**Product**
A floor-standing, three-axis glue dispensing machine. It finds parts with a camera and lays dots and beads on them.

**Who needs it**
Electronics and light-assembly shops that glue mixed small parts in short runs. They have no fixtures, so parts lie loose at any angle. We are a specialist maker selling through dealers, who deliver, install and service the machine.

**Work**
- Work area 400 x 300 mm, with 100 mm of vertical travel
- Parts up to 50 mm tall, all found within 2 s
- 500 mm/s on every axis; repeats within 0.05 mm either way
- The head carries 3 kg of dispensing gear
- The work surface takes 300 N of loaded trays

**Operator**
- One person loads by hand, standing or on a high stool
- Knee room at least 600 mm wide and 180 mm deep
- Emergency stop to ISO 13850, within reach while loading

**Site**
- Clean indoor workshop
- Floor space up to 1300 mm wide and 1500 mm deep; height up to 2500 mm, everything included
- Mass up to 500 kg; dealers move it with a fork truck
- Supply 220 V, 50 Hz, up to 1000 W
- Compressed air at 0.6 MPa through 8 mm tube

**Must fit**
- Standard 30 cc syringes, 25.5 mm outside diameter, with Luer lock needles

**Business**
- 120 machines a year, in batches of 10 to 40
- Middle price: cost matters, but not ahead of accuracy
- We are a sheet-metal and machine shop with a small fitting team
- No moulds or stamping tools at this volume, and no machine that can finish a flat surface as large as the work table

**Design reasoning**

## What loose parts ask for

Parts resting on a smooth surface slide at about 0.3 g, or 3 m/s². To reach 500 mm/s within 12.5 mm, the axes need 10 m/s². The work must therefore stand still while the head moves.

The worst load case is the head fully forward with 3 kg on it. The worst view is the top of a 50 mm part at the edge of the work area.

## Which part moves, and where the camera sits

| Choice | Taken | Rejected | Why |
|---|---|---|---|
| Motion | Fixed X module, Y arm sliding over it, Z on its nose | Moving table | Loose parts slide at 10 m/s² |
| | | Portal on two guideways | Less sag, but a second guideway to align and drive |
| Camera | One, fixed overhead | On the head | A 60 x 45 mm view needs 49 pictures; at 0.3 s each, 15 s |
| Lens | 8 mm, 717 mm above the table | 12 mm | Needs 1075 mm; the beacon would top 2560 mm |
| Table | Bought granite, 90 mm thick | 150 mm granite | Adds 101 kg to an estimated 414 kg and passes 500 kg |
| Drive | Ball screws, 10 mm lead | Belt on a 16 mm radius | 20 kg of sliding parts at 10 m/s² needs 3.2 Nm, 2.5 times the 400 W motor's rating, so a gearbox |

X has 450 mm of travel: 400 for work and 50 to park the head at the left. Parked, the syringe plate's edge stands at x -219. The work area starts at -197, so the head hides none of it.

## Thrust, axis by axis

A 10 mm lead gives 500 mm/s at 3000 rpm. Rated thrust is 2π x torque x 0.9 / lead, less 5% for the Z belt. The moving masses are estimates and count the turning parts as sliding mass.

| Axis | Mass | Needed at 10 m/s² | Motor | Rated / peak thrust |
|---|---|---|---|---|
| X | 48 kg | 480 N | 400 W, 1.27 Nm | 718 / 2150 N |
| Y | 35 kg | 350 N | 200 W, 0.64 Nm | 361 / 1080 N |
| Z | 8.5 kg | 85 N + 49 N weight | 100 W, 0.32 Nm | 171 / 510 N |

Y has little to spare at its rating, but acceleration is brief and peak thrust is three times higher. The X coupling sees 3 x 1.27 = 3.8 Nm and is rated at 4 Nm.

The X screw spans 667 mm between a fixed bearing pair and a floating bearing. With a 13 mm root its permissible speed is about 4400 rpm. A 10 mm lead runs back under load, so the Z motor has a brake.

## An arm that reaches 537 mm

Fully forward, the needle is 537 mm ahead of the carriage centre. Payload, Z module and arm together make about 40 Nm at rest, and 65 Nm as the head accelerates upward. Over the X rails, 74 mm apart, that is 65 / 0.074 / 2 = 440 N a block, against a rating of about 11 kN for a 15 mm guide. Strength is ample; stiffness governs.

The needle is estimated to sink 0.09 mm as the arm runs out, and 0.14 mm with payload. This repeats, so the controller corrects it from a height map probed on the granite.

X and Y share one 130 mm wide channel profile, one carriage and one set of end pieces. Each carriage has a shoulder that bears on the blocks of its reference rail. Dowels locate the pieces: one reamed hole, and one slot pointing at it, so the pair fits although hole distances scatter.

## Stopping before the needle hits stone

The needle works from 6 to 106 mm above the table. Limit sensors trip 1 mm beyond the stroke. At peak thrust X then stops in 2.8 mm, Y in 4.1 and Z in 2.3. Buffers stand 9 mm beyond the stroke on X and Y, and 4 mm on Z. The Z buffers are steel posts with thin caps, because a soft buffer would let the needle reach the table. Z has 4 - 1 - 2.3 = 0.7 mm left, or 1.4 ms at full speed, for sensor and drive to react. Their delay must be worked out, and Z slowed near its ends if it is longer.

## Cabinet, tower and light

A welded frame of 50 x 50 x 3 tube carries the granite on four rubber pads. Sleeves through the tubes keep the M12 bolts from crushing them. Fork tines lift on the lower rails. The front splits into two legs to leave knee room.

The canopy overhangs the tower by 550 mm on arms of 40 x 40 x 2 tube. It carries the camera and four LED boards behind two opal diffusers. The tower stands on the frame, not on the stone, and can shake with it, so pictures are taken with the axes at rest.

## Pieces and how they are made

At 120 machines a year, laser cutting, folding and milling need no dedicated tools. A water jet cuts the rubber pads. The exception is extrusion: X and Y alone use 120 x 1.34 = 161 m of channel a year, and each of the three profiles' dies costs far less than a mould.

| Pieces | Material | Process | What it asks of the shape |
|---|---|---|---|
| Frame, canopy skeleton | S235 tube | Saw, weld | Square cuts, vent holes |
| Skins, doors, covers | DC01, mostly 1.2 mm | Laser, fold, roll | Flanges for spot welds, reliefs at bends |
| Module bodies | 6063 | Extrude, mill | 1 mm of stock on rail seats |
| Carriages, plates, saddle | 6061 | Mill, anodise | Most features reached from two faces |
| Syringe clamp | Acetal | Mill | Slit to grip the barrel |
| Belt cover | PA12 | Powder print | Screw bosses inside a thin shell |
| Diffusers | Acrylic | Laser | Wide holes for expansion |
| Electrics plate | DX51D | Laser | Bare zinc for earthing |

Bought: granite with threaded inserts, guides, screws, servos, drives, controller, camera, safety relay and air parts.

## Eight lines to a moving arm

Two drag chains, 50 mm wide inside, carry eight lines: four for the Y and Z motors and encoders, one multicore, pressure, vacuum and earth. The X motor stands still, so its cables bypass both chains. A junction box on the arm splits the multicore to sensors, brake and valve.

## Building and servicing

1. Weld and coat the frame and skins; fit feet and drawer.
2. Hoist the granite in and bolt it from below.
3. Build the modules on the bench, then mount X, Y, Z and head.
4. Lower the welded and coated tower ahead of its place and push it back under the X motor; fit lamps, camera and monitor.
5. Hang the doors, wire the electrics plate on the bench and fit it from behind.
6. Close the covers, test the stop circuit, probe the height map and calibrate the camera.

Removing the lower rear cover exposes every drive and fuse. One thumb screw frees the syringe.

## Check against the brief

| Target | Verdict |
|---|---|
| 400 x 300 x 100 mm | Met: 450 x 300 x 100, parking included |
| Parts 50 mm tall | Met under the arm (96 mm) and, by calculation, in view: a 5.4 mm high image chip sees 667 x 5.4 / 8 = 450 mm at that height. Midway between the lamps, the camera would fall about 7 mm short at the front. It therefore sits 40 mm further forward, with its beam and the opening round it, which leaves 40 - 7 = 33 mm to spare there; a trial with a 50 mm part at the front edge must confirm it |
| Found within 2 s | To be tested |
| 500 mm/s | Met on all axes: 3000 rpm x 10 mm |
| Repeats within 0.05 mm | To be tested; there are no linear scales, and the ball nuts must be ordered preloaded |
| 3 kg on the head | Met for thrust and guides; sag needs the height map |
| 300 N of trays | Not shown: about 800 N on the worst pad gives 0.19 MPa, but the M12 bolts squeeze the rubber too. Their torque and the pad's limit must be worked out |
| Knee room | Met: 700 mm wide, 203 mm deep at the latch handle |
| Emergency stop | Beside the table; drives stop, then lose torque and power. To be assessed, reach included. The yellow ground ISO 13850 asks for isn't in the model, and the red halt button beside it needs another colour |
| 1300 x 1500 x 2500 mm | Met: 1155 x 1309 x 2210, hoses and beacon included |
| 500 kg, fork truck | To be weighed: 380 kg is specified, the piece-by-piece estimate is 414. Balance on the tines is still to be calculated |
| 1000 W | Not met with all motors at rating: 700 W plus 24 V loads 180 W leave 120 W for losses, too little. At 10 m/s² the axes need 964 N x 0.5 m/s = 482 W, so the controller must hold them to that; then measure |
| Air, syringes | Met: 8 mm coupler, regulators and valve for 0.7 MPa or more; clamp bored 25.7 mm |
| No moulds or stamping tools | Met: the rubber pads are cut by water jet, at a higher price a pad than with a steel-rule die, which is a stamping tool |
| Middle price | Not costed; the parts list must be priced before release |

Weak spots still open:
- One pixel covers about 0.25 mm, so accuracy rests on edge fitting finer than a pixel; a trial on real parts must prove it.
- A new head needs a new height map; the probe for it isn't in the model and must be chosen.
- The needle stands only 19 mm below its holder, so it can't reach low spots close beside a 50 mm part. It needs a longer needle and a holder raised to match, unless the buyer has no such parts.
- The needle stops 6 mm above the table, so thinner parts need a plate under them, which has yet to be drawn.

The worst I count as a need missed: the front is open to a moving needle, and so are the sides. Before release, clear side screens and a front door, locked shut whenever the axes move, must close the space between table and canopy, with the emergency stop left outside. Three things have to be worked out: how the screens end at the top, since the button plate begins at x 461 and the diffuser above it runs out to x 490; how the door hangs, and where it goes during loading; and how its lock joins the stop circuit. The risk assessment must confirm this guard; each loading then costs a door movement.

The model that follows doesn't have the guard.

design.py (build123d, millimetres) builds the pieces and their assembly, and ends with product, the parts list, where each made piece names the folder of its shop programs. Its other words: bodies: what moves as one, the first standing still; joins: how the copies of a body hold; joints: a tree, each at 0 in the pose drawn; after: joints that move first; holds_by: the pair that keeps a setting, or hand, or load; stops: copies that meet at the end of a range; couples: gears, screws, belts and cables; cables: drawn only; order: each copy with the way it comes from, and how far; show: about six seconds of the product at work; carries: the load of its use; yearly: how many are made in a year; spec: the ratings, loads, sizes and flows of such a product; drives: what moves each axis; tools: tool points with their payload; unit: two parts of one bought reducer or screw. Part 1 of 5:

FILE: design.py
"""Floor-standing vision dispensing machine: three ball-screw axes on a granite table, under a camera canopy."""

from collections import Counter
from functools import cache
from math import cos, radians, sin, tan

from build123d import *


UP, DOWN, RIGHT, LEFT, BACK, FRONT = (0, 0, 1), (0, 0, -1), (1, 0, 0), (-1, 0, 0), (0, 1, 0), (0, -1, 0)
ZERO, SIDES, CUT = (0, 0, 0), (1, -1), Mode.SUBTRACT

# Cabinet. Its panels are drawn from the machine's datum: the middle of the front, on the floor.
WIDTH, DEPTH, HEIGHT = 1100, 900, 1880
HALF = WIDTH / 2
SHEET = 1.2
FLANGE, DECK_FLANGE, RELIEF = 20, 16, 3  # folded laps for spot welds, and the notch at each end of a bend
EDGE_BREAK = 0.3  # brushed onto the cut edges of the outer sheets while they are flat
INSIDE = HALF - SHEET
FLOOR_Z, DECK_Z, CORNER_R = 100, 888, 50
KNEE_X, KNEE_Y, KNEE_Z, KNEE_R = 350, 220, 790, 30
RETURN_X, REAR_X, REAR_SCREW_X = 490, 525, 508  # rear flanges and covers
REAR_SCREW_Z, COVER_GAP = (150, 495, 840), 1
PANEL_Y, PANEL_Z, PANEL_LAP, PANEL_INSET = (115, 875), (140, 830), 36, 21
PANEL_SCREWS = [(y, z) for y in (PANEL_Y[0] + PANEL_INSET, PANEL_Y[1] - PANEL_INSET) for z in (PANEL_Z[0] + PANEL_INSET, PANEL_Z[1] - PANEL_INSET)]
RIB_L, RIB_Z = 650, (PANEL_Z[0] + PANEL_LAP + 2, PANEL_Z[1] - PANEL_LAP - 2)
POCKET_X, POCKET_Y, POCKET_Z = 440, (240, 670), (340, 628)
REGULATOR_AT, REGULATOR_EAR = (POCKET_X, 603, 512), 32
ISOLATOR_AT, ISOLATOR_PITCH = (POCKET_X, 300, 540), 48
MAINS_AT, AIR_AT, PEDAL_AT = (POCKET_X, 380, 575), (POCKET_X, 520, 590), (505, POCKET_Y[1], 577)
FANS, FAN_PITCH, FAN_T = [(250, 290), (-250, 700)], 105, 25  # the low one blows in, the high one draws out behind the drives

# Doors and drawer
DOOR_X, DOOR_Z, DOOR_DEEP, DOOR_GAP = (1.5, 295), (150, 760), 22, 2
DOOR_MID = (sum(DOOR_X) / 2, sum(DOOR_Z) / 2)
PIVOT_X, PIVOT_Y, DOOR_SWING, BUSH_H, DOOR_PLAY, DOOR_LIP = 280, 232, (101, 105.5), 6, 1, 10  # each door opens until it meets its leg
SILL_Z, CATCH_X, CATCH_Y, CATCH_PITCH = (DOOR_Z[0] - DOOR_GAP, DOOR_Z[1] + DOOR_GAP + DOOR_PLAY), 60, DOOR_DEEP + 8, 56
CATCH_SCREWS = [(s * CATCH_X + a * CATCH_PITCH / 2, CATCH_Y) for s in SIDES for a in SIDES]
MULLION, MULLION_WALL, CAM_T = 15, 1.5, 5
STRIP_LAP, STRIP_L, STRIP_PLAY, MULLION_Y = 14, 540, 0.5, DOOR_DEEP + 3
LATCH_GRIP = MULLION_Y + MULLION + DOOR_PLAY
LATCH_X, LATCH_Z, LATCH_PITCH, LOCK_Y = 34, 441, 64, 23
DRAWER_X, DRAWER_TOP, DRAWER_FRONT, DRAWER_TRAVEL = 275, 868, 12, 180
DRAWER_MID = (KNEE_Z + DRAWER_TOP) / 2
PULL_Z, PULL_PITCH = 826, 102
TRAY_X, TRAY_Y, TRAY_Z = 250, 300, (797, 847)
SLIDE_Y, SLIDE_Z, SLIDE_L, SLIDE_W = 20, 822, 250, 12.7
SLIDE_INNER_HOLES, SLIDE_OUTER_HOLES = (25, 215), (80, 225)
SLIDE_FIXINGS = [(-18, -50), (-18, 50)]

# Welded frame
TUBE, TUBE_WALL = 50, 3
FOOT_PLATE = (160, TUBE, 20)
FRAME_Z = (FLOOR_Z + SHEET + FOOT_PLATE[2], DECK_Z - SHEET)
POST_X, BEARER_X, POST_Y, TIE_Y = 500, 400, (50, 775), 580
CROSS_Y = (300, TIE_Y, 715)  # the lower rails lie on the floor sheet and take the forks of a truck
RAIL_Y, RAIL_Z = sum(POST_Y) / 2, (FLOOR_Z + SHEET + TUBE / 2, FRAME_Z[1] - TUBE / 2)
POST_L, SIDE_RAIL_L = FRAME_Z[1] - FRAME_Z[0], POST_Y[1] - POST_Y[0] - TUBE
CROSS_RAIL_L, TIE_RAIL_L = 2 * POST_X - TUBE, 2 * BEARER_X - TUBE
BOLT_Y, SLEEVE_D, SLEEVE_WALL = (230, 690), 20, 3
# Each front leg stands on the right-hand one of its two threads.
FEET = [(-BEARER_X, POST_Y[0]), (POST_X, POST_Y[0]), (-POST_X, POST_Y[1]), (POST_X, POST_Y[1])]

# Table, tower and canopy
PAD, TABLE_Z, TABLE_X, TABLE_Y = 2, 980, 448, (90, 790)
COVER_X, COVER_Z, TOWER_Y, WINDOW_Z = 450, 1045, 615, 1250
CANOPY_Y, CANOPY_Z, BAND_Y, ROOF_Z = 65, 1775, 130, HEIGHT - SHEET
BUTTON_X, BUTTON_Y = 500, [245 + 67 * k for k in range(4)]
PLATE_Y, PLATE_L, PLATE_PITCH = 380, 400, 376
MONITOR_W, MONITOR_H, MONITOR_Z, VESA = 505, 300, 1550, 100
BEACON_X, BEACON_Y, BEACON_PCD, BEACON_BASE, BEACON_LENS, BEACON_RING = 490, 735, 54, 190, 38, 9
BEACON_TIER = BEACON_LENS + BEACON_RING
CAMERA_Y, CAMERA_Z, CAMERA_W, CAMERA_H, CAMERA_SCREW_Z = 330, 1742, 44, 62, 1792  # ahead of the lamps' middle, to see the top of a tall part at the front edge
LIGHT_X, LIGHT_Y = [85 + 129 * k for k in range(4)], [152 + 145 * k for k in range(4)]
LIGHT_MID = (LIGHT_Y[0] + LIGHT_Y[-1]) / 2
DIFFUSER_SCREWS = [(x, y - LIGHT_MID) for x in LIGHT_X for y in LIGHT_Y if x == LIGHT_X[-1] or y in LIGHT_Y[::3]]
DIFFUSER_X, DIFFUSER_L, DIFFUSER_T = (70, 490), 466, 2
SPAR, SPAR_WALL, SPAR_Y, TOWER_PAD = 40, 2, 730, (80, 130, 16)  # canopy skeleton; the X motor draws out ahead of its post
SPAR_X, SPAR_Z, ARM_Y = INSIDE - SPAR / 2, ROOF_Z - SPAR / 2, (140, 880)
CANOPY_ARM_X = SPAR_X - SHEET
MONITOR_DEEP, MONITOR_RAIL = SHEET + SPAR, MONITOR_H / 2 + 25
CAMERA_PLATE, BRACKET_PITCH, CAMERA_PITCH = 3, 28, 20
BEAM_Y = CAMERA_Y + CAMERA_W / 2 + CAMERA_PLATE + SPAR / 2
LED_BOARD, LED_HOLES, LED_AT = (300, 160), (286, 76), [(278, -95), (278, 95)]
BOARD_T, STANDOFF = 1.6, 8
HOOD_X, HOOD_Y, HOOD_Z, HOOD_WALL_Z, ARM_SLOT_Z = (-450, 400), 1300, (1040, 1240), 1290, (1060, 1205)  # wider on the side of the Y chain
HOOD_SCREW_Z, WALL_SCREW_Z, UPPER_SCREW_Z = (1055, 1225), (915, 1265), (1320, 1575, 1830)
HOOD_BAR, HOOD_BAR_Z = (50, 8), (WALL_SCREW_Z[0] - 15, WALL_SCREW_Z[1] + 15)

# X and Y modules: x along the screw toward the motor, y across, z up from the underside
X_TRAVEL, Y_TRAVEL, Z_TRAVEL, LEAD = 450, 300, 100, 10  # X has 400 of work and 50 for parking
MODULE_W, WALL_H, WALL_T, BASE_T, SEAT_Z, SCREW_Z, PLATE_T, PLATE_H = 130, 42, 9, 6, 10, 33, 12, 66
EDGE = MODULE_W / 2
GUIDE_Y, GUIDE_W, GUIDE_H, GUIDE_PITCH, BLOCK_X, BLOCK_W, BLOCK_PITCH = 37, 15, 28, 60, 43, 34, 26  # HGH15CA guides
CARRIAGE_L, CARRIAGE_DECK, CARRIAGE_H, WING_Y, WING_PITCH = 150, 58, 73, 60, 140
# A limit sensor trips TRIP beyond the stroke, and the buffers stand OVERRUN beyond it. From 500 mm/s, X stops in 2.8, Y in 4.1 and Z in 2.3.
BUFFER_L, OVERRUN, TRIP, BUFFER_Y, BUFFER_Z = 20, 9, 1, 27, 50
END_ROOM = BUFFER_L + OVERRUN + CARRIAGE_L / 2
DRIVE_ROOM, HOUSING_L, HOUSING_H, PAIR_W, CAP_PITCH, CAP_T, SPACER_L = 87, 25, 58, 16, 32, 6, 8
NIP = 0.3  # a fixed bearing stands proud of its seat, so that the cap clamps it
X_LENGTH, Y_LENGTH = (travel + 2 * END_ROOM + DRIVE_ROOM for travel in (X_TRAVEL, Y_TRAVEL))
END_SCREWS = [(y, z) for y in (-60, 60) for z in (6, 36)]
END_DOWELS, DOWEL_L = [(-60, 21), (60, 21)], 12
DOWEL_DEEP = DOWEL_L / 2 + 0.5
NOSE_SCREWS, NOSE_DOWELS = [(y, z) for y in (-35, 35) for z in (10, 38)], [(-22, 10), (22, 10)]
STRIP_Y, STRIP_SCREW_Y = 53, 35
FLAG_W, BLOCK_SUNK = 20, 8
HOUSING_SCREWS = [(x, y) for x in (6.5, HOUSING_L - 6.5) for y in (-GUIDE_Y, GUIDE_Y)]
HOUSING_DOWELS = [(HOUSING_L / 2, y) for y in (-31, 31)]
SENSOR_Z, SENSOR_PITCH, FLAG_X, FLAG_RISE, FLAG_PITCH, FLAG_T, HOME = 21, 19, -15, 35, 10, 1, 30
X_FIXINGS = [(45 + 192 * k, y) for k in range(4) for y in (-20, 20)]
NUT_16, NUT_12 = (16, 28, 47, 48, 40, 38, 5, (45, 90, 135, 225, 270, 315)), (12, 24, 38.5, 40, 30, 32, 4, (60, 120, 240, 300))
X_CASE, Y_CASE, Z_CASE, ENCODER_L = 85, 62, 57, 28
SADDLE_W, SADDLE_T, SADDLE_TAIL = 160, 20, (77, 125)
X_START, X_AXIS_Y, X_OUT, Y_OUT = -373, 675, 225, 75  # how far X and Y stand from their first limits
ARM_X, ARM_START = X_START + END_ROOM + X_OUT, X_AXIS_Y - END_ROOM - Y_OUT
SADDLE_Z = TABLE_Z + CARRIAGE_H
ARM_TOP = SADDLE_Z + SADDLE_T + CARRIAGE_H

# Z module: x upward, y to the left, z forward from its back
Z_AXIS_X, Z_START, Z_OUT, Z_BRACKET_T = -83, 1088, 35, 12
X_RANGE, Y_RANGE, Z_RANGE = [-X_OUT, X_TRAVEL - X_OUT], [Y_OUT - Y_TRAVEL, Y_OUT], [-Z_OUT, Z_TRAVEL - Z_OUT]
Z_EDGE, Z_WALL_H, Z_BASE_T, Z_SCREW_Z, Z_PLATE_H, Z_FOOT_T, Z_HEAD_T, Z_HEAD_Y = 30, 36, 7, 39, 56.5, 10, 16, -83
Z_CARRIAGE_L, Z_CARRIAGE_H, Z_GUIDE_H, Z_GUIDE_L, Z_BLOCK_X, Z_BLOCK_PITCH = 116, 63, 13, 245, 30, 20
Z_BUFFER_L, Z_BUFFER_CAP, Z_OVERRUN = 25, 5, 4
Z_END_ROOM = Z_BUFFER_L + Z_OVERRUN + Z_CARRIAGE_L / 2
Z_LENGTH = Z_TRAVEL + 2 * Z_END_ROOM
Z_TOP, Z_PAIR_W, Z_CAP_T = Z_LENGTH + Z_HEAD_T, 14, 3
PULLEY_X = Z_TOP + NIP
Z_GUIDE_HOLES = [Z_LENGTH / 2 + 25 * (k - 4.5) for k in range(10)]  # MGN12 rail
Z_END_SCREWS, Z_BUFFERS = [(y, z) for y in (-25, 25) for z in (6, 30)], [(-24.5, 50), (24.5, 50)]
Z_END_DOWELS = [(-25, 18), (25, 18)]
Z_FIXINGS, Z_DOWELS = [(x, y) for x in (80, 240) for y in (-25, 25)], [(165, -15), (165, 15)]
BELT_CENTRES, BELT_SKEW, BELT_SLACK, BELT_TAKE_UP = 60, 6, 3, 1  # the motor slides in to take the belt, and out to tension it
Z_MOTOR = (-BELT_CENTRES * cos(radians(BELT_SKEW)), Z_SCREW_Z - BELT_CENTRES * sin(radians(BELT_SKEW)))
Z_MOTOR_SUNK, Z_MOTOR_NOSE, Z_RECESS = 9, 25, (-35, 11)
Z_MOTOR_L, Z_CAP_PITCH, Z_STRIP_Y = 110, (26, 22), 14
Z_SENSOR_Z, Z_FLAG_X = 14, -49
BELT_COVER_H, BELT_COVER_SCREWS = 25, [(19, 18), (-76, 7)]
PULLEY_D, PULLEY_H, PULLEY_TEETH, PULLEY_SCREW_Z = 18.3, 15, 20, 4.7  # HTD 3M
KEY, KEY_L, KEY_Z, KEY_FLOOR = 3, 8, 3.5, 2.2  # the keyseat of a 40 mm servo's shaft

# Head, from the middle of the Z carriage
TOOL_T, TOOL_SCREWS, TOOL_DOWELS = 8, [(x, y) for x in (-30, 32) for y in (-25.5, 25.5)], [(0, -25.5), (0, 25.5)]
SYRINGE_Y, SYRINGE_PLATE_W, SYRINGE_PLATE_X, SYRINGE_OFF = -61, 56, (-170, 73), 30  # the air adapter swings on a radius of 27.5
SYRINGE_SCREWS = [(x, SYRINGE_Y + y) for x in (9, 65) for y in (-22.5, 22.5)]
CLAMP_X, CLAMP_T, CLAMP_PITCH, CLAMP_SCREW_Y = -101, 10, 28, -21
SEAT_X, SEAT_PITCH = -163, 18  # the needle comes down to 6 above the table, and to 2 on the buffers
BARREL_D, BARREL_BORE, BARREL_L, NEEDLE_DROP = 25.5, 22.5, 118, 36  # 30 cc syringe
VALVE_AT, VALVE_PITCH, VALVE_PORTS = (15, -13), 36, (4, -7)

# Chains and electrics
CHAIN_END, CHAIN_CHEEK, CHAIN_PITCH, CHAIN_LEAD = (30, 62, 18), 6, 28, 135  # 50 wide inside; the bend lies CHAIN_LEAD from the saddle's bracket
LINK_X, LINK_Z = CHAIN_END[0] / 2, CHAIN_END[2] / 2
CHAIN_Y, CHAIN_X, CHAIN_FIXED_X, CHAIN_TRAY_H = 835, 10, -130, 38
Y_CHAIN_X, Y_CHAIN_Y, Y_CHAIN_TOP, CHAIN_POST_Y = ARM_X - 103, 925, 1173, 965
CHAIN_PLATE_T, CHAIN_PLATE_X, CHAIN_PLATE_Y = 3, (Y_CHAIN_X - 46, ARM_X + 90), (X_AXIS_Y + SADDLE_TAIL[0] + 1, 880, 1100)
CHAIN_PLATE_SCREWS = [(s * 70, y) for s in SIDES for y in (SADDLE_TAIL[0] + 10, SADDLE_TAIL[1] - 10)]
CHAIN_POST_SCREWS = [(CHAIN_POST_Y - ARM_START + x, -20) for x in (-10, 10)]
CHAIN_POSTS, GUIDES_Z = (0, 300), (1150, 1690)
X_EARTH_AT, POCKET_EARTH_AT = 700, (POCKET_X, 340, 450)
JUNCTION_X, JUNCTION_Y, JUNCTION_PITCH = 125, 20, 90
DECK_GROMMETS, GROMMET_D, UNDER_DECK, ON_DECK, TOWER_RISER_X = (-240, 360, 430), 50, 800, DECK_Z + 20, 475
# The back plate faces the rear cover and its fans; places on it are (to the left, up).
BACK_X, BACK_Z, BACK_T, UPRIGHT_X, BACK_STUD_Z = 400, (170, 815), 2, 330, (195, 790)
BACK_Y = TIE_Y + SPAR / 2 + BACK_T
DRIVES_AT, DRIVE_BOX = {"X": (100, 620), "Y": (180, 620), "Z": (260, 620)}, (40, 160, 150)
CONTROLLER_AT, CONTROLLER_BOX = (-20, 610), (70, 200, 140)
DRIVE_SOCKETS = ("motor", "encoder", "signals", "safe torque off", "bus in", "bus out", "24 V", "mains")
CONTROLLER_SOCKETS = ("camera", "video", "buttons", "bus", "serial", "signals", "24 V")
DISPENSER_SOCKETS = ("pressure", "vacuum", "serial", "24 V", "air")
FILTER_SOCKETS, DIN_ROWS = ("load", "line"), ("upper", "lower")
PLUG_AT, COUPLER_AT = (400, 720, 0), (430, 980, 8)
DISPENSER_AT, DISPENSER_BOX = (290, 330), (150, 150, 70)
FILTER_AT, FILTER_BOX = (-260, 250), (50, 80, 40)
BOARD_AT, BOARD, BOARD_HOLES = (-200, 620), (160, 100), (148, 88)
BOARD_PLUGS = {"supply": (-58, -38), "control": (-12, -38), "stop": (32, -38), "drives": (53, -38),
               "arm": (-44, 38), "x sensors": (-4, 38), "lamps": (24, 38), "beacon": (52, 38)}
LED_PLUGS = [(142, -18), (142, 18)]
LANES = (-22.5, -18, -13, -7, 0, 7, 14, 21)
DIN_AT, DIN_L, DIN_PITCH, ARM_EARTH_AT = (-60, 400), 480, 450, (72, 10)
EARTH_BAR_AT, EARTH_BAR, EARTH_BAR_PITCH, EARTH_WAY = (-60, 250), (150, 12, 10), 138, 13
EARTHED = ("right door", "supply", "pocket", "frame", "tower", "X module", "terminal row", "arm", "left door")  # one terminal each
FRAME_EARTH_AT = (420, CROSS_Y[2], RAIL_Z[0] + TUBE / 2)
DIN_UNITS = {"Power supply": (110, (63, 125, 113)), "Safety relay": (30, (22.5, 100, 114)), "Contactor": (-40, (45, 77, 86)),
             "Terminal row": (-130, (62, 60, 47)), "Fuse block": (-200, (62, 90, 80)), "Breaker": (-255, (36, 85, 70))}

# Standard parts
PITCH = {3: 0.5, 4: 0.7, 5: 0.8, 6: 1, 12: 1.75, 16: 2}
CLEAR = {3: 3.4, 4: 4.5, 5: 5.5, 6: 6.6, 12: 13.5, 16: 18}
CLINCH = {3: (4.2, 6.3, 1.5), 4: (5.4, 7.9, 2), 5: (6.4, 8.7, 2), 6: (8.7, 11, 4)}  # hole, body, height
CAP_HEAD = {3: (5.5, 2.5), 4: (7, 3), 5: (8.5, 4), 6: (10, 5), 12: (18, 10)}  # head, key
BUTTON_HEAD = {3: (5.7, 2), 4: (7.6, 2.5), 5: (9.5, 3), 6: (10.5, 4)}
WIDE_M6 = 7.5  # takes up a weldment's tolerance
LEAD_IN, LOCK_T = 0.5, 0.8
DOWEL_SLOT = 1


# ---- Features ----

def place(origin, z=UP, x=None):
    """A place whose z, and x if given, point those ways."""
    return Location(Plane(origin, x or (BACK if abs(z[0]) > 0.9 else RIGHT), z))


def grid(across, along):
    return [(a * across / 2, b * along / 2) for a in SIDES for b in SIDES]


def ring(pcd, angles=(45, 135, 225, 315), centre=(0, 0)):
    return [(centre[0] + pcd / 2 * cos(radians(a)), centre[1] + pcd / 2 * sin(radians(a))) for a in angles]


def rect(a0, a1, b0, b1, radius=0):
    return [(a0, b0, radius), (a1, b0, radius), (a1, b1, radius), (a0, b1, radius)]


def both_sides(half):
    """An outline from its right half."""
    return [*half, *[(-a, *rest) for a, *rest in reversed(half)]]


def outline(plane, corners):
    """A sketch through corners (a, b) or (a, b, radius)."""
    with BuildSketch(plane) as sketch:
        Polygon(*[c[:2] for c in corners], align=None)
        for a, b, radius in [c for c in corners if len(c) == 3 and c[2]]:
            fillet(sketch.vertices().sort_by_distance((a, b, 0))[0], radius)
    return sketch.sketch


def prism(axis, start, end, corners, mode=Mode.ADD):
    """Extrudes an outline along an axis; corners are (y, z), (x, z) or (x, y)."""
    plane, way = {"x": (Plane.YZ.offset(start), RIGHT), "y": (Plane.XZ.offset(-start), BACK), "z": (Plane.XY.offset(start), UP)}[axis]
    extrude(outline(plane, corners), amount=end - start, dir=way, mode=mode)


def fold(axis, start, end, path, t=SHEET):
    """Bent sheet, lying left of its path. The inside radius is t, unless a corner names its outside radius."""
    points = [Vector(*p[:2]) for p in path]
    normals = [(b - a).normalized().rotate(Axis.Z, 90) for a, b in zip(points, points[1:])]
    near, far = [], []
    for corner, point, before, after in zip(path, points, [normals[0], *normals], [*normals, normals[-1]]):
        turn, outside = before.cross(after).Z, corner[2] if len(corner) == 3 else 2 * t
        radii = (0, 0) if abs(turn) < 1e-6 else (outside, outside - t) if turn > 0 else (outside - t, outside)
        other = point + (before + after) * (t / (1 + before.dot(after)))
        near.append((point.X, point.Y, radii[0]))
        far.append((other.X, other.Y, radii[1]))
    prism(axis, start, end, near + far[::-1])


def pan(width, height, depth, lip=0):
    """A sheet on z = 0 with its four edges folded up; those along x may turn in again by a lip, which stops short of the corners."""
    for axis, span, run, top in (("y", width / 2, height / 2, depth), ("x", height / 2, width / 2, depth - 2 * SHEET if lip else depth)):
        fold(axis, 2 * SHEET - run, run - 2 * SHEET, [(-span, top), (-span, 0), (span, 0), (span, top)])
    if lip:
        half, edge = width / 2 - 1.5 * depth, height / 2
        fold("x", -half, half, [(lip - edge, depth), (-edge, depth), (-edge, 0), (edge, 0), (edge, depth), (edge - lip, depth)])


def flange(start, end, inward, way, depth=FLANGE):
    """Folds the edge of a sheet that way, between two reliefs; start and end lie on the sheet's outer face."""
    edge, normal = Vector(end) - Vector(start), Vector(inward).cross(Vector(way))
    along = edge.normalized()
    extrude(outline(Plane(start, inward, normal), rect(-SHEET, RELIEF, 0, SHEET)), amount=edge.length, dir=along, mode=CUT)
    section = [(RELIEF, 0), (0, 0, 2 * SHEET), (0, depth), (SHEET, depth), (SHEET, SHEET, SHEET), (RELIEF, SHEET)]
    extrude(outline(Plane(Vector(start) + along * RELIEF, inward, normal), section), amount=edge.length - 2 * RELIEF, dir=along)


def lid(front, rear, z, way, depth=FLANGE):
    """A sheet that fits inside the skin, with a flange on each straight edge; z is its outer face."""
    corner = CORNER_R - SHEET
    prism("z", *sorted((z, z + way[2] * SHEET)), both_sides([(INSIDE, front, corner), (INSIDE, rear)]))
    flange((corner - INSIDE, front, z), (INSIDE - corner, front, z), BACK, way, depth)
    flange((-INSIDE, rear, z), (INSIDE, rear, z), FRONT, way, depth)
    for s in SIDES:
        flange((s * INSIDE, front + corner, z), (s * INSIDE, rear, z), (-s, 0, 0), way, depth)


def break_edges(sheet):
    """Breaks the cut edges on both faces of a sheet; round holes stay square for their screws and clinch nuts."""
    broad = sheet.faces().filter_by(lambda face: 2 * face.area > SHEET * sum(edge.length for edge in face.edges()))
    rims = Counter(edge for face in broad for edge in face.edges())
    chamfer([edge for edge, count in rims.items() if count == 1 and not edge.is_closed], EDGE_BREAK)


def block(x0, x1, y0, y1, z0, z1, mode=Mode.ADD):
    with Locations(((x0 + x1) / 2, (y0 + y1) / 2, (z0 + z1) / 2)):
        Box(abs(x1 - x0), abs(y1 - y0), abs(z1 - z0), mode=mode)


def boss(points, way, d, length, mode=Mode.ADD):
    with Locations(*[place(p, way) for p in points]):
        Cylinder(d / 2, length, align=(Align.CENTER, Align.CENTER, Align.MIN), mode=mode)


def holes(points, way, d, depth):
    boss(points, way, d, depth, CUT)


def tapped(points, way, d, depth):
    """Blind threads, drilled three pitches deeper."""
    holes(points, way, d, depth)
    holes(points, way, d - PITCH[d], depth + 3 * PITCH[d])


def reamed(points, way, d, depth):
    """Blind H7 dowel holes, drilled a little deeper; each dowel lies shut in between two."""
    holes(points, way, d, depth)
    holes(points, way, d - 0.2, depth + 1)


def hole_and_slot(points, way, d, depth):
    """Goes over a pair of dowels: the hole locates, and the slot, which points at it, clocks the piece whatever their distance."""
    first, second = map(Vector, points)
    reamed([first], way, d, depth)
    with BuildSketch(Plane(second, second - first, way)) as slot:
        SlotCenterToCenter(DOWEL_SLOT, d)
    extrude(slot.sketch, amount=depth, dir=way, mode=CUT)


def end_dowelled(points, way):
    """Half of each 4 mm dowel, in the end of an extrusion; reamed to its bottom."""
    holes(points, way, 4, DOWEL_L / 2 + 1)


def counterbored(points, way, d, sunk, depth):
    """Clearance holes for ISO 4762 screws."""
    holes(points, way, CLEAR[d], depth)
    holes(points, way, CAP_HEAD[d][0] + 0.5, sunk)


def seat(point, way, d, depth):
    """A fitting bore with its lead-in."""
    holes([point], way, d, depth)
    with Locations(place(point, way)):
        Cone(d / 2 + LEAD_IN, d / 2, LEAD_IN, align=(Align.CENTER, Align.CENTER, Align.MIN), mode=CUT)


def turned(profile, mode=Mode.ADD):
    """Revolves corners (radius, z) about z."""
    revolve(outline(Plane.XZ, profile), Axis.Z, mode=mode)


def hexagon(flats, z0, z1, mode=Mode.ADD):
    prism("z", z0, z1, ring(flats / cos(radians(30)), range(0, 360, 60)), mode)


def tube(size, wall, length):
    """Square tube along x, about its middle."""
    prism("x", -length / 2, length / 2, rect(-size / 2, size / 2, -size / 2, size / 2, 2 * wall))
    prism("x", -length / 2, length / 2, rect(wall - size / 2, size / 2 - wall, wall - size / 2, size / 2 - wall, wall), CUT)


def other_hand(piece):
    with BuildPart() as part:
        add(piece)
        mirror(about=Plane.YZ, mode=Mode.REPLACE)
    return part.part


# ---- Frame ----

def vented_tube(size, wall, length):
    with BuildPart() as part:
        tube(size, wall, length)
        holes([(0, 0, -size / 2)], UP, 5, wall)
    return part.part


def make_post():
    return vented_tube(TUBE, TUBE_WALL, POST_L)


def make_side_rail():
    return vented_tube(TUBE, TUBE_WALL, SIDE_RAIL_L)


def make_tie_rail():
    return vented_tube(TUBE, TUBE_WALL, TIE_RAIL_L)


def make_bearer():
    """Two carry the granite and two the tower."""
    with BuildPart() as part:
        tube(TUBE, TUBE_WALL, SIDE_RAIL_L)
        holes([(y - RAIL_Y, 0, TUBE / 2) for y in BOLT_Y], DOWN, SLEEVE_D, TUBE)
    return part.part


def make_bolt_sleeve():
    """Welded through a bearer, so that the bolt can't crush it."""
    with BuildPart() as part:
        turned(rect(SLEEVE_D / 2 - SLEEVE_WALL, SLEEVE_D / 2, 0, TUBE))
    return part.part


def make_cross_rail():
    return vented_tube(TUBE, TUBE_WALL, CROSS_RAIL_L)


def make_upright():
    """Two carry the back plate."""
    return vented_tube(SPAR, SPAR_WALL, RAIL_Z[1] - RAIL_Z[0] - TUBE)


def make_foot_plate():
    length, width, thick = FOOT_PLATE
    with BuildPart() as part:
        block(-length / 2, length / 2, -width / 2, width / 2, 0, thick)
        holes([(s * (POST_X - BEARER_X) / 2, 0, 0) for s in SIDES], UP, 16, thick)
    return part.part


def make_tower_pad():
    """About its M12 thread."""
    width, length, thick = TOWER_PAD
    with BuildPart() as part:
        block(INSIDE - POST_X - width, INSIDE - POST_X, -length / 2, length / 2, -thick / 2, thick / 2)
        holes([(0, 0, -thick / 2)], UP, 12, thick)
    return part.part


def make_canopy_post():
    return vented_tube(SPAR, SPAR_WALL, ROOF_Z - SPAR - DECK_Z - TOWER_PAD[2])


def make_canopy_arm():
    return vented_tube(SPAR, SPAR_WALL, ARM_Y[1] - ARM_Y[0])


def make_canopy_beam():
    return vented_tube(SPAR, SPAR_WALL, 2 * CANOPY_ARM_X - SPAR)


def make_monitor_rail():
    """Backs the tower's face from side to side, above and below the monitor."""
    return vented_tube(SPAR, SPAR_WALL, 2 * (INSIDE - 2 * SHEET))


def make_granite_pad():
    with BuildPart() as part:
        prism("z", 0, PAD, rect(-22, 22, -50, 50, 5))
        holes([ZERO], UP, CLEAR[12], PAD)
    return part.part


# ---- Cabinet ----

def make_floor():
    knee, leg, corner, rear = KNEE_X + SHEET, KNEE_X + KNEE_R, HALF - CORNER_R, DEPTH - SHEET
    with BuildPart() as part:
        prism("z", FLOOR_Z, FLOOR_Z + SHEET, both_sides([(knee, KNEE_Y), (knee, SHEET, KNEE_R - SHEET), (INSIDE, SHEET, CORNER_R - SHEET), (INSIDE, rear)]))
        flange((-INSIDE, rear, FLOOR_Z), (INSIDE, rear, FLOOR_Z), FRONT, UP)
        for s in SIDES:
            flange((s * INSIDE, CORNER_R, FLOOR_Z), (s * INSIDE, rear, FLOOR_Z), (-s, 0, 0), UP)
            flange((s * leg, SHEET, FLOOR_Z), (s * corner, SHEET, FLOOR_Z), BACK, UP)
        holes([(x, y, FLOOR_Z) for x, y in FEET], UP, CLEAR[16], SHEET)
        break_edges(part)
    return part.part


def make_deck():
    with BuildPart() as part:
        lid(SHEET, DEPTH - SHEET, DECK_Z, DOWN, DECK_FLANGE)
        holes([(s * x, y, DECK_Z) for s in SIDES for x in (BEARER_X, POST_X) for y in BOLT_Y], DOWN, CLEAR[12], SHEET)
        holes([(x, CHAIN_Y, DECK_Z) for x in DECK_GROMMETS], DOWN, GROMMET_D, SHEET)
        break_edges(part)
    return part.part


@cache
def make_right_cabinet_side():
    """One sheet wraps the leg and runs on to the rear flange."""
    with BuildPart() as part:
        fold("z", FLOOR_Z, DECK_Z, [(KNEE_X, KNEE_Y + FLANGE), (KNEE_X, 0, KNEE_R), (HALF, 0, CORNER_R), (HALF, DEPTH), (RETURN_X, DEPTH)])
        block(0, KNEE_X + KNEE_R + 5, 0, KNEE_Y + FLANGE, KNEE_Z, DECK_Z, CUT)
        block(0, KNEE_X + SHEET, KNEE_Y, KNEE_Y + FLANGE, FLOOR_Z, FLOOR_Z + SHEET, CUT)
        prism("x", INSIDE, HALF, rect(PANEL_Y[0] + PANEL_LAP, PANEL_Y[1] - PANEL_LAP, PANEL_Z[0] + PANEL_LAP, PANEL_Z[1] - PANEL_LAP, 15), CUT)
        holes([(HALF, y, z) for y, z in PANEL_SCREWS], LEFT, CLINCH[6][0], SHEET)
        holes([(REAR_SCREW_X, DEPTH, z) for z in REAR_SCREW_Z], FRONT, CLINCH[6][0], SHEET)
        break_edges(part)
    return part.part


def make_left_cabinet_side():
    return other_hand(make_right_cabinet_side())


def make_apron():
    """The front above the knee recess, and the recess's roof."""
    half = KNEE_X + KNEE_R + 5
    with BuildPart() as part:
        fold("x", -half, half, [(0, DECK_Z), (0, KNEE_Z), (TRAY_Y, KNEE_Z)])
        block(-DRAWER_X - DOOR_GAP, DRAWER_X + DOOR_GAP, 0, DRAWER_FRONT, KNEE_Z, DRAWER_TOP + DOOR_GAP, CUT)
        for s in SIDES:
            block(s * (KNEE_X + 12), s * half, 16, TRAY_Y, KNEE_Z, DECK_Z, CUT)
            holes([(s * (TRAY_X + SLIDE_W + x), SLIDE_Y + SLIDE_L / 2 + y, KNEE_Z) for x, y in SLIDE_FIXINGS], UP, CLEAR[5], SHEET)  # for M4, with room to align
        break_edges(part)
    return part.part


def make_knee_wall():
    low = FLOOR_Z + SHEET
    with BuildPart() as part:
        block(-KNEE_X, KNEE_X, KNEE_Y, KNEE_Y + SHEET, low, KNEE_Z)
        for s, z in zip(SIDES, (KNEE_Z, low)):
            flange((s * KNEE_X, KNEE_Y, low), (s * KNEE_X, KNEE_Y, KNEE_Z), (-s, 0, 0), BACK)
            flange((-KNEE_X, KNEE_Y, z), (KNEE_X, KNEE_Y, z), (0, 0, -s), BACK)
        prism("y", KNEE_Y, KNEE_Y + SHEET, rect(-DOOR_X[1] - DOOR_GAP, DOOR_X[1] + DOOR_GAP, *SILL_Z, 1), CUT)
        break_edges(part)
    return part.part


def make_door_sill():
    """Below and above the doors, behind the knee wall"""
    with BuildPart() as part:
        fold("x", -PIVOT_X - 25, PIVOT_X + 25, [(CATCH_Y + 12, 0), (SHEET, 0), (SHEET, -24)])
        holes([(s * PIVOT_X, PIVOT_Y - KNEE_Y, 0) for s in SIDES], DOWN, CLINCH[5][0], SHEET)
        holes([(x, y, 0) for x, y in CATCH_SCREWS], DOWN, CLINCH[4][0], SHEET)
    return part.part


def make_mullion():
    """Stands between the sills; the latch's cam turns behind it"""
    return vented_tube(MULLION, MULLION_WALL, SILL_Z[1] - SILL_Z[0])


def make_left_door():
    with BuildPart() as part:
        pan(DOOR_X[1] - DOOR_X[0], DOOR_Z[1] - DOOR_Z[0], DOOR_DEEP, DOOR_LIP)  # the magnets hold the lips
        holes([(PIVOT_X - DOOR_MID[0], DOOR_Z[0] - DOOR_MID[1], PIVOT_Y - KNEE_Y)], BACK, 8.3, DOOR_Z[1] - DOOR_Z[0])
        holes([(DOOR_X[1] - DOOR_MID[0], 0, PIVOT_Y - KNEE_Y)], LEFT, 4, SHEET)  # earth stud
    return part.part


def make_right_door():
    x, y = LATCH_X - DOOR_MID[0], DOOR_MID[1] - LATCH_Z
    with BuildPart() as part:
        add(make_left_door())
        holes([(x, y, 0)], UP, 18.5, SHEET)
        holes([(x, y + s * LATCH_PITCH / 2, 0) for s in SIDES], UP, CLEAR[4], SHEET)
    return part.part


def make_door_strip():
    """Welded into the left door's meeting edge; it lies behind the right door, so that one lock holds both"""
    x, y = -DOOR_X[0] - SHEET, KNEE_Y + DOOR_DEEP + STRIP_PLAY
    with BuildPart() as part:
        fold("z", -STRIP_L / 2, STRIP_L / 2, [(x, KNEE_Y + 4), (x, y), (STRIP_LAP, y)])
    return part.part


PIVOT_BUSH = [(2.6, 0), (6, 0), (6, DOOR_GAP - 0.1), (4, DOOR_GAP - 0.1), (4, BUSH_H - 0.3), (3.7, BUSH_H), (2.6, BUSH_H)]


def make_pivot_bush():
    """The door turns on its neck and rides on its collar"""
    with BuildPart() as part:
        turned(PIVOT_BUSH)
    return part.part


def make_latch_cam():
    with BuildPart() as part:
        prism("z", 0, CAM_T, rect(-LATCH_X - 4, 10, -10, 10, 6))
        block(-4.15, 4.15, -4.15, 4.15, 0, CAM_T, CUT)  # 8 mm square spindle
    return part.part


def make_drawer_front():
    y = DRAWER_MID - PULL_Z
    with BuildPart() as part:
        pan(2 * DRAWER_X, DRAWER_TOP - KNEE_Z, DRAWER_FRONT)
        prism("z", 0, SHEET, rect(-44.5, 44.5, y - 19.5, y + 19.5, 1), CUT)
        holes([(s * PULL_PITCH / 2, y, 0) for s in SIDES], UP, CLEAR[4], SHEET)
    return part.part


def make_drawer_tray():
    low, high = TRAY_Z
    with BuildPart() as part:
        fold("y", SHEET, TRAY_Y - 2 * SHEET, [(-TRAY_X, high), (-TRAY_X, low), (TRAY_X, low), (TRAY_X, high)])
        fold("x", 2 * SHEET - TRAY_X, TRAY_X - 2 * SHEET, [(SHEET, low), (TRAY_Y, low), (TRAY_Y, high)])
        holes([(-TRAY_X, SLIDE_Y + y, SLIDE_Z) for y in SLIDE_INNER_HOLES], RIGHT, CLEAR[4], 2 * TRAY_X)
    return part.part


def make_slide_bracket():
    """Goes in with the drawer and is screwed from the knee recess; drilled from both ends, so that it serves either side"""
    with BuildPart() as part:
        fold("y", -SLIDE_L / 2, SLIDE_L / 2, [(-28, 0), (SHEET, 0), (SHEET, 52)])
        holes([(0, s * (y - SLIDE_L / 2), SLIDE_Z - KNEE_Z - SHEET) for s in SIDES for y in SLIDE_OUTER_HOLES], RIGHT, CLEAR[4], SHEET)
        holes([(x, y, 0) for x, y in SLIDE_FIXINGS], UP, CLINCH[4][0], SHEET)
    return part.part


def make_panel_rib():
    """An angle, spot welded inside a panel; on the side panels it also finds the opening's edge"""
    with BuildPart() as part:
        fold("x", -RIB_L / 2, RIB_L / 2, [(0, FLANGE), (0, 0), (FLANGE, 0)])
    return part.part


def side_panel():
    prism("x", 0, SHEET, rect(*PANEL_Y, *PANEL_Z, 4))
    holes([(0, y, z) for y, z in PANEL_SCREWS], RIGHT, CLEAR[6], SHEET)


def make_left_panel():
    with BuildPart() as part:
        side_panel()
        break_edges(part)
    return part.part


def make_right_panel():
    with BuildPart() as part:
        side_panel()
        prism("x", 0, SHEET, rect(*POCKET_Y, *POCKET_Z, 2), CUT)
        break_edges(part)
    return part.part


def make_pocket():
    y0, y1, z0, z1, x = POCKET_Y[0] - SHEET, POCKET_Y[1] + SHEET, POCKET_Z[0] - SHEET, POCKET_Z[1] + SHEET, POCKET_X - SHEET
    with BuildPart() as part:
        fold("z", z0 + 2 * SHEET, z1 - 2 * SHEET, [(HALF, y1), (x, y1), (x, y0), (HALF, y0)])
        fold("y", y0 + 2 * SHEET, y1 - 2 * SHEET, [(HALF, z1), (x, z1), (x, z0), (HALF, z0)])
        holes([MAINS_AT, AIR_AT], LEFT, 16.3, SHEET)  # M16 glands
        holes([PEDAL_AT], BACK, 12.3, SHEET)  # GX12 socket
        holes([ISOLATOR_AT], LEFT, 42.5, SHEET)
        holes([POCKET_EARTH_AT], LEFT, 4, SHEET)  # earth stud
        holes([Vector(ISOLATOR_AT) + (0, a, b) for a, b in grid(ISOLATOR_PITCH, ISOLATOR_PITCH)], LEFT, CLINCH[4][0], SHEET)
        holes([Vector(REGULATOR_AT) + (0, s * REGULATOR_EAR, REGULATOR_EAR) for s in SIDES], LEFT, CLINCH[4][0], SHEET)
    return part.part


def rear_sheet(z0, z1, screw_heights):
    """Screwed to the rear flanges; between them, its long edges are folded in."""
    half, outer = RETURN_X - COVER_GAP, DEPTH + SHEET
    prism("y", DEPTH, outer, rect(-REAR_X, REAR_X, z0, z1, 4))
    for z, inward in ((z0, UP), (z1, DOWN)):
        flange((-half, outer, z), (half, outer, z), inward, FRONT)
    holes([(s * REAR_SCREW_X, DEPTH, z) for s in SIDES for z in screw_heights], BACK, WIDE_M6, SHEET)


def make_lower_rear_cover():
    """With two 120 mm fans"""
    with BuildPart() as part:
        rear_sheet(FLOOR_Z + FLANGE + COVER_GAP, DECK_Z - DECK_FLANGE - COVER_GAP, REAR_SCREW_Z)
        holes([(x, DEPTH, z) for x, z in FANS], BACK, 115, SHEET)
        holes([(x + a, DEPTH, z + b) for x, z in FANS for a, b in grid(FAN_PITCH, FAN_PITCH)], BACK, CLEAR[4], SHEET)
        break_edges(part)
    return part.part


# ---- Tower and canopy ----

@cache
def make_right_tower_side():
    """Side cover, tower and canopy in one face."""
    with BuildPart() as part:
        prism("x", INSIDE, HALF, [(TABLE_Y[0], DECK_Z), (TOWER_Y, DECK_Z), (TOWER_Y, COVER_Z), (TABLE_Y[0], COVER_Z, CORNER_R)])
        block(INSIDE, HALF, BAND_Y, TOWER_Y, CANOPY_Z, HEIGHT)
        fold("z", DECK_Z, HEIGHT, [(HALF, TOWER_Y), (HALF, DEPTH), (RETURN_X, DEPTH)])
        holes([(REAR_SCREW_X, DEPTH, z) for z in UPPER_SCREW_Z], FRONT, CLINCH[6][0], SHEET)
        holes([(REAR_SCREW_X, DEPTH, z) for z in HOOD_SCREW_Z + WALL_SCREW_Z], FRONT, WIDE_M6, SHEET)
        break_edges(part)
    return part.part


def make_left_tower_side():
    return other_hand(make_right_tower_side())


def make_hood_bar():
    """Welded into each rear corner of the tower, to carry the hood"""
    width, thick = HOOD_BAR
    edge = INSIDE - SHEET - REAR_SCREW_X
    with BuildPart() as part:
        block(edge - width, edge, -thick / 2, thick / 2, *HOOD_BAR_Z)
        holes([(0, -thick / 2, z) for z in HOOD_SCREW_Z + WALL_SCREW_Z], BACK, 6, thick)
    return part.part


def make_cable_guide():
    """The tower's cables are tied in its grommet"""
    wall = INSIDE - TOWER_RISER_X
    with BuildPart() as part:
        fold("y", -38, 38, [(wall, -40), (wall, 0), (-38, 0)])
        holes([ZERO], DOWN, GROMMET_D, SHEET)
    return part.part


def make_tower_front():
    w, h, top, straight = MONITOR_W / 2 - 5, MONITOR_H / 2 - 5, CANOPY_Z + FLANGE, COVER_X - CORNER_R
    with BuildPart() as part:
        prism("y", TOWER_Y, TOWER_Y + SHEET, both_sides([(COVER_X, WINDOW_Z, CORNER_R), (COVER_X, COVER_Z), (INSIDE, COVER_Z), (INSIDE, top)]))
        flange((-straight, TOWER_Y, WINDOW_Z), (straight, TOWER_Y, WINDOW_Z), UP, BACK)
        for s in SIDES:
            flange((s * INSIDE, TOWER_Y, COVER_Z), (s * INSIDE, TOWER_Y, top), (-s, 0, 0), BACK)
        prism("y", TOWER_Y, TOWER_Y + SHEET, rect(-w, w, MONITOR_Z - h, MONITOR_Z + h, 1), CUT)
        break_edges(part)
    return part.part


def make_cover_top():
    half = (HALF - COVER_X) / 2 - SHEET
    with BuildPart() as part:
        fold("x", -half, half, [(TOWER_Y + SHEET, COVER_Z), (TABLE_Y[0], COVER_Z, CORNER_R), (TABLE_Y[0], DECK_Z)])
        for s in SIDES:
            flange((s * half, TABLE_Y[0] + CORNER_R + FLANGE, COVER_Z), (s * half, TOWER_Y + SHEET, COVER_Z), (-s, 0, 0), DOWN)
        prism("z", COVER_Z - SHEET, COVER_Z, rect(-26, 26, PLATE_Y - 170, PLATE_Y + 170, 8), CUT)
        holes([(0, PLATE_Y + s * PLATE_PITCH / 2, COVER_Z) for s in SIDES], DOWN, CLINCH[4][0], SHEET)
        break_edges(part)
    return part.part


def make_cover_cheek():
    with BuildPart() as part:
        prism("x", -SHEET / 2, SHEET / 2, [(TABLE_Y[0], DECK_Z), (TOWER_Y + SHEET, DECK_Z), (TOWER_Y + SHEET, COVER_Z), (TABLE_Y[0], COVER_Z, CORNER_R)])
        break_edges(part)
    return part.part


def make_blank_plate():
    with BuildPart() as part:
        prism("z", 0, SHEET, rect(-39, 39, -PLATE_L / 2, PLATE_L / 2, 4))
        holes([(0, s * PLATE_PITCH / 2, 0) for s in SIDES], UP, CLEAR[4], SHEET)
        break_edges(part)
    return part.part


def make_button_plate():
    with BuildPart() as part:
        add(make_blank_plate())
        holes([(0, y - PLATE_Y, 0) for y in BUTTON_Y], UP, 22.3, SHEET)  # IEC 60947 22 mm controls
    return part.part


def make_canopy_band():
    with BuildPart() as part:
        fold("z", CANOPY_Z, HEIGHT, [(-HALF, BAND_Y), (-HALF, CANOPY_Y, CORNER_R), (HALF, CANOPY_Y, CORNER_R), (HALF, BAND_Y)])
        break_edges(part)
    return part.part


def make_roof():
    with BuildPart() as part:
        lid(CANOPY_Y + SHEET, DEPTH - SHEET, HEIGHT, DOWN)
        holes([(BEACON_X, BEACON_Y, ROOF_Z)], UP, 16, SHEET)
        holes([(x, y, ROOF_Z) for x, y in ring(BEACON_PCD, (60, 180, 300), (BEACON_X, BEACON_Y))], UP, CLINCH[4][0], SHEET)
        break_edges(part)
    return part.part


SOFFIT_SCREWS = [(s * x, LIGHT_MID + y) for s in SIDES for x, y in DIFFUSER_SCREWS]
STRIP_SCREWS = [(0, y) for y in LIGHT_Y[::3]]


def make_soffit():
    with BuildPart() as part:
        lid(CANOPY_Y + SHEET, TOWER_Y, CANOPY_Z, UP)
        for s in SIDES:
            prism("z", CANOPY_Z, CANOPY_Z + SHEET, rect(s * (LIGHT_X[0] + 12), s * (LIGHT_X[-1] - 12), LIGHT_Y[0] + 12, LIGHT_Y[-1] - 12, 8), CUT)
        prism("z", CANOPY_Z, CANOPY_Z + SHEET, rect(-40, 40, CAMERA_Y - 60, CAMERA_Y + 60, 8), CUT)
        holes([(x, y, CANOPY_Z) for x, y in SOFFIT_SCREWS + STRIP_SCREWS], UP, CLINCH[4][0], SHEET)
        break_edges(part)
    return part.part


def make_diffuser():
    """Fills the field between the rows of screws."""
    with BuildPart() as part:
        prism("z", -DIFFUSER_T, 0, rect(*DIFFUSER_X, -DIFFUSER_L / 2, DIFFUSER_L / 2, 3))
        holes([(x, y, 0) for x, y in DIFFUSER_SCREWS], DOWN, 5, DIFFUSER_T)
    return part.part


def make_camera_strip():
    half, gap = DIFFUSER_X[0] - 1, CAMERA_W / 2 + 2
    with BuildPart() as part:
        prism("z", CANOPY_Z - SHEET, CANOPY_Z, rect(-half, half, LIGHT_MID - DIFFUSER_L / 2, LIGHT_MID + DIFFUSER_L / 2, 3))
        prism("z", CANOPY_Z - SHEET, CANOPY_Z, rect(-gap, gap, CAMERA_Y - gap, CAMERA_Y + gap, 3), CUT)
        holes([(x, y, CANOPY_Z) for x, y in STRIP_SCREWS], DOWN, CLEAR[4], SHEET)
        break_edges(part)
    return part.part


def make_camera_bracket():
    """An angle under the beam, slotted to centre the camera; a straight socket reaches its nuts through the soffit"""
    face, low = -SPAR / 2 - CAMERA_PLATE, CAMERA_SCREW_Z - (ROOF_Z - SPAR)
    with BuildPart() as part:
        fold("x", -27, 27, [(14, 0), (face, 0), (face, low - 8)], CAMERA_PLATE)
        with BuildSketch():
            with Locations(*[(s * BRACKET_PITCH / 2, 0) for s in SIDES]):
                SlotCenterToCenter(6, CLEAR[6])
        extrude(amount=-CAMERA_PLATE, mode=CUT)
        holes([(s * CAMERA_PITCH / 2, face, low) for s in SIDES], BACK, CLEAR[3], CAMERA_PLATE)
    return part.part


LED_STANDOFFS = [(x + a, y + b) for x, y in LED_AT for a, b in grid(*LED_HOLES)]


def make_lamp_tray():
    """Hangs under the canopy's beam and arm"""
    with BuildPart() as part:
        fold("x", 100, SPAR_X, [(190, -15), (190, 0), (-190, 0), (-190, -15)])
        holes([(x, y, 0) for x, y in LED_STANDOFFS], DOWN, CLINCH[3][0], SHEET)
    return part.part


def bare_board(size, pitch):
    with BuildPart() as part:
        block(-size[0] / 2, size[0] / 2, -size[1] / 2, size[1] / 2, 0, BOARD_T)
        holes([(x, y, 0) for x, y in grid(*pitch)], UP, 3.2, BOARD_T)
    return part.part


def make_led_board():
    """Lies behind the diffuser"""
    return bare_board(LED_BOARD, LED_HOLES)


def make_monitor_bracket():
    """A channel across the two monitor rails, drilled for VESA 100"""
    half = MONITOR_RAIL + SPAR / 2 - 8
    with BuildPart() as part:
        fold("z", -half, half, [(-70, MONITOR_DEEP + FLANGE), (-70, MONITOR_DEEP), (70, MONITOR_DEEP), (70, MONITOR_DEEP + FLANGE)])
        holes([(x, MONITOR_DEEP, z) for x, z in grid(VESA, VESA)], BACK, CLEAR[4], SHEET)
    return part.part

def make_hood_wall():
    with BuildPart() as part:
        rear_sheet(DECK_Z + COVER_GAP, HOOD_WALL_Z, HOOD_SCREW_Z + WALL_SCREW_Z)
        prism("y", DEPTH, DEPTH + SHEET, rect(HOOD_X[0] + 2, HOOD_X[1] - 2, *ARM_SLOT_Z, 5), CUT)
        break_edges(part)
    return part.part


def make_hood():
    """Covers the tail of the Y arm"""
    left, right, y0, y1 = HOOD_X[0] + SHEET, HOOD_X[1] - SHEET, DEPTH + SHEET, HOOD_Y - SHEET
    with BuildPart() as part:
        fold("z", *HOOD_Z, [(-REAR_X, y0), (left, y0), (left, y1), (right, y1), (right, y0), (REAR_X, y0)])
        holes([(s * REAR_SCREW_X, y0, z) for s in SIDES for z in HOOD_SCREW_Z], BACK, WIDE_M6, SHEET)
        break_edges(part)
    return part.part


def make_hood_lid():
    """Its flanges lie inside the hood, and its ears brace the hood's own"""
    half, ear, root, rear = (HOOD_X[1] - HOOD_X[0]) / 2 - SHEET, REAR_X + sum(HOOD_X) / 2, DEPTH + 70, HOOD_Y - SHEET
    with BuildPart() as part:
        prism("z", 0, SHEET, both_sides([(ear, DEPTH + SHEET), (ear, DEPTH + 16, 5), (half, root), (half, rear)]))
        flange((-half, rear, SHEET), (half, rear, SHEET), FRONT, DOWN)
        for s in SIDES:
            flange((s * half, root, SHEET), (s * half, rear, SHEET), (-s, 0, 0), DOWN)
        break_edges(part)
    return part.part


def make_upper_rear_cover():
    with BuildPart() as part:
        rear_sheet(HOOD_WALL_Z + COVER_GAP, HEIGHT - FLANGE - COVER_GAP, UPPER_SCREW_Z)
        with BuildSketch(Plane.XZ.offset(-DEPTH)):  # vents for lamps and monitor
            with Locations((0, CANOPY_Z)), GridLocations(110, 16, 5, 4):
                SlotOverall(90, 5)
        extrude(amount=-SHEET, mode=CUT)
        break_edges(part)
    return part.part


# ---- X and Y modules ----

def module_section():
    """The extrusion, with two grooves in each wall and stock on the rail seats."""
    grooves = [p for z in (14, 28) for p in ((EDGE, z - 1.5), (EDGE - 2, z - 1.5), (EDGE - 2, z + 1.5), (EDGE, z + 1.5))]
    return both_sides([(EDGE, 0), *grooves, (EDGE, WALL_H), (EDGE - WALL_T, WALL_H), (EDGE - WALL_T, SEAT_Z + 1), (27, SEAT_Z + 1), (27, BASE_T)])


def strip_section():
    return both_sides([(STRIP_Y - 2, 0), (STRIP_Y - 2, -5), (STRIP_Y, -5), (STRIP_Y, 1), (STRIP_Y - 1, 2)])


def guide_holes(length):
    count = int((length - DRIVE_ROOM - 25) // GUIDE_PITCH) + 1
    return [(length - DRIVE_ROOM) / 2 + GUIDE_PITCH * (k - (count - 1) / 2) for k in range(count)]


def sensor_stations(first, travel):
    """Limit, home, limit. The flag's edge trips a limit just beyond the stroke's end."""
    beyond = FLAG_W / 2 + TRIP
    return first - beyond, first + travel - HOME, first + travel + beyond


SHOULDERS = (-GUIDE_Y - GUIDE_W / 2, GUIDE_Y + GUIDE_W / 2 + 0.5)  # the first locates the reference rail


def module_body(length, travel):
    prism("x", 0, length, module_section())
    block(0, length, *SHOULDERS, SEAT_Z, SEAT_Z + 1, CUT)
    holes([(x, s * GUIDE_Y, 0) for x in guide_holes(length) for s in SIDES], UP, 4, SEAT_Z)
    holes([(length - DRIVE_ROOM + x, y, 0) for x, y in HOUSING_SCREWS], UP, 5, SEAT_Z)
    tapped([(0, y, z) for y, z in END_SCREWS], RIGHT, 4, 11)
    tapped([(length, y, z) for y, z in END_SCREWS], LEFT, 4, 11)
    end_dowelled([(0, y, z) for y, z in END_DOWELS], RIGHT)
    end_dowelled([(length, y, z) for y, z in END_DOWELS], LEFT)
    reamed([(length - DRIVE_ROOM + x, y, SEAT_Z) for x, y in HOUSING_DOWELS], DOWN, 4, DOWEL_DEEP)
    holes([(x + s * SENSOR_PITCH / 2, EDGE, SENSOR_Z) for x in sensor_stations(END_ROOM + FLAG_X, travel) for s in SIDES], FRONT, 3, WALL_T)


def make_x_body():
    with BuildPart() as part:
        module_body(X_LENGTH, X_TRAVEL)
        holes([(x, y, 0) for x, y in X_FIXINGS], UP, CLEAR[6], BASE_T)
        holes([(X_EARTH_AT, EDGE, SENSOR_Z)], FRONT, 4, WALL_T)
    return part.part


def make_y_body():
    with BuildPart() as part:
        module_body(Y_LENGTH, Y_TRAVEL)
        holes([(x - ahead, y, 0) for x, y in CHAIN_POST_SCREWS for ahead in CHAIN_POSTS], UP, 4, BASE_T)
        holes([(JUNCTION_X + s * JUNCTION_PITCH / 2, JUNCTION_Y, 0) for s in SIDES], UP, 4, BASE_T)
    return part.part


def cover_strip(length):
    with BuildPart() as part:
        prism("x", -PLATE_T, length + PLATE_T, strip_section())
        holes([(x, s * STRIP_SCREW_Y, 0) for x in (-PLATE_T / 2, length + PLATE_T / 2) for s in SIDES], UP, CLEAR[3], 2)
    return part.part


def make_x_cover():
    return cover_strip(X_LENGTH)


def make_y_cover():
    return cover_strip(Y_LENGTH)


BLOCK_SCREWS = [(x + a, y + b) for x, y in grid(2 * BLOCK_X, 2 * GUIDE_Y) for a, b in grid(BLOCK_PITCH, BLOCK_PITCH)]
NUT_SCREWS = ring(38, centre=(0, SCREW_Z))  # SFU1610 flange
NUT_BORE_L, NUT_BOSS_L, NUT_BOSS_Y, NUT_BOSS_Z, SCREW_WAY = 48, 36, 19, 14, 11
WING_INSIDE, WING_UNDER, BLOCK_TOP = EDGE - WALL_T - 1, WALL_H + 1, SEAT_Z + GUIDE_H
LAND_Y, LAND_Z = (BLOCK_W / 2 - GUIDE_Y, NUT_BOSS_Y), BLOCK_TOP - 3  # the blocks of the reference rail bear on its first edge


def make_carriage():
    """Its wings rise past the cover strip; the nut's boss hangs between the blocks."""
    end = CARRIAGE_L / 2
    with BuildPart() as part:
        prism("x", -end, end, both_sides([(WING_INSIDE, BLOCK_TOP), (WING_INSIDE, WING_UNDER), (EDGE, WING_UNDER), (EDGE, CARRIAGE_H),
                                          (WING_INSIDE, CARRIAGE_H), (WING_INSIDE, CARRIAGE_DECK)]))
        block(-end, end, *LAND_Y, LAND_Z, BLOCK_TOP)
        block(end - NUT_BOSS_L, end, *LAND_Y, NUT_BOSS_Z, LAND_Z)
        prism("z", LAND_Z, WING_UNDER, rect(-end - 10, end - NUT_BOSS_L - 2, -SCREW_WAY, SCREW_WAY, 8), CUT)
        seat((end, 0, SCREW_Z), LEFT, 28, NUT_BORE_L)
        tapped([(end, y, z) for y, z in NUT_SCREWS], LEFT, 5, 12)
        counterbored([(x, y, CARRIAGE_DECK) for x, y in BLOCK_SCREWS], DOWN, 4, BLOCK_SUNK, CARRIAGE_DECK - BLOCK_TOP)
        tapped([(x, y, CARRIAGE_H) for x, y in grid(WING_PITCH, 2 * WING_Y)], DOWN, 5, 13)
        reamed([(0, s * WING_Y, CARRIAGE_H) for s in SIDES], DOWN, 5, 8.5)
        tapped([(FLAG_X + s * FLAG_PITCH / 2, EDGE, SENSOR_Z + FLAG_RISE) for s in SIDES], FRONT, 3, 6)
    return part.part


def plate_outline():
    return both_sides([(EDGE, 0), (EDGE, WALL_H), (STRIP_Y - 7, PLATE_H)])


def make_end_plate():
    with BuildPart() as part:
        prism("x", -PLATE_T, 0, plate_outline())
        seat((0, 0, SCREW_Z), LEFT, 26, 9)  # 6000 bearing, free to float
        counterbored([(-PLATE_T, y, z) for y, z in END_SCREWS], RIGHT, 4, 5, PLATE_T)
        hole_and_slot([(0, y, z) for y, z in END_DOWELS], LEFT, 4, DOWEL_DEEP)
        holes([(0, s * BUFFER_Y, BUFFER_Z) for s in SIDES], LEFT, 4, PLATE_T)
        holes([(0, y, z) for y, z in NOSE_SCREWS], LEFT, 5, PLATE_T)
        reamed([(-PLATE_T, y, z) for y, z in NOSE_DOWELS], RIGHT, 5, 8.5)
        tapped([(-PLATE_T / 2, s * STRIP_SCREW_Y, PLATE_H) for s in SIDES], DOWN, 3, 8)
    return part.part
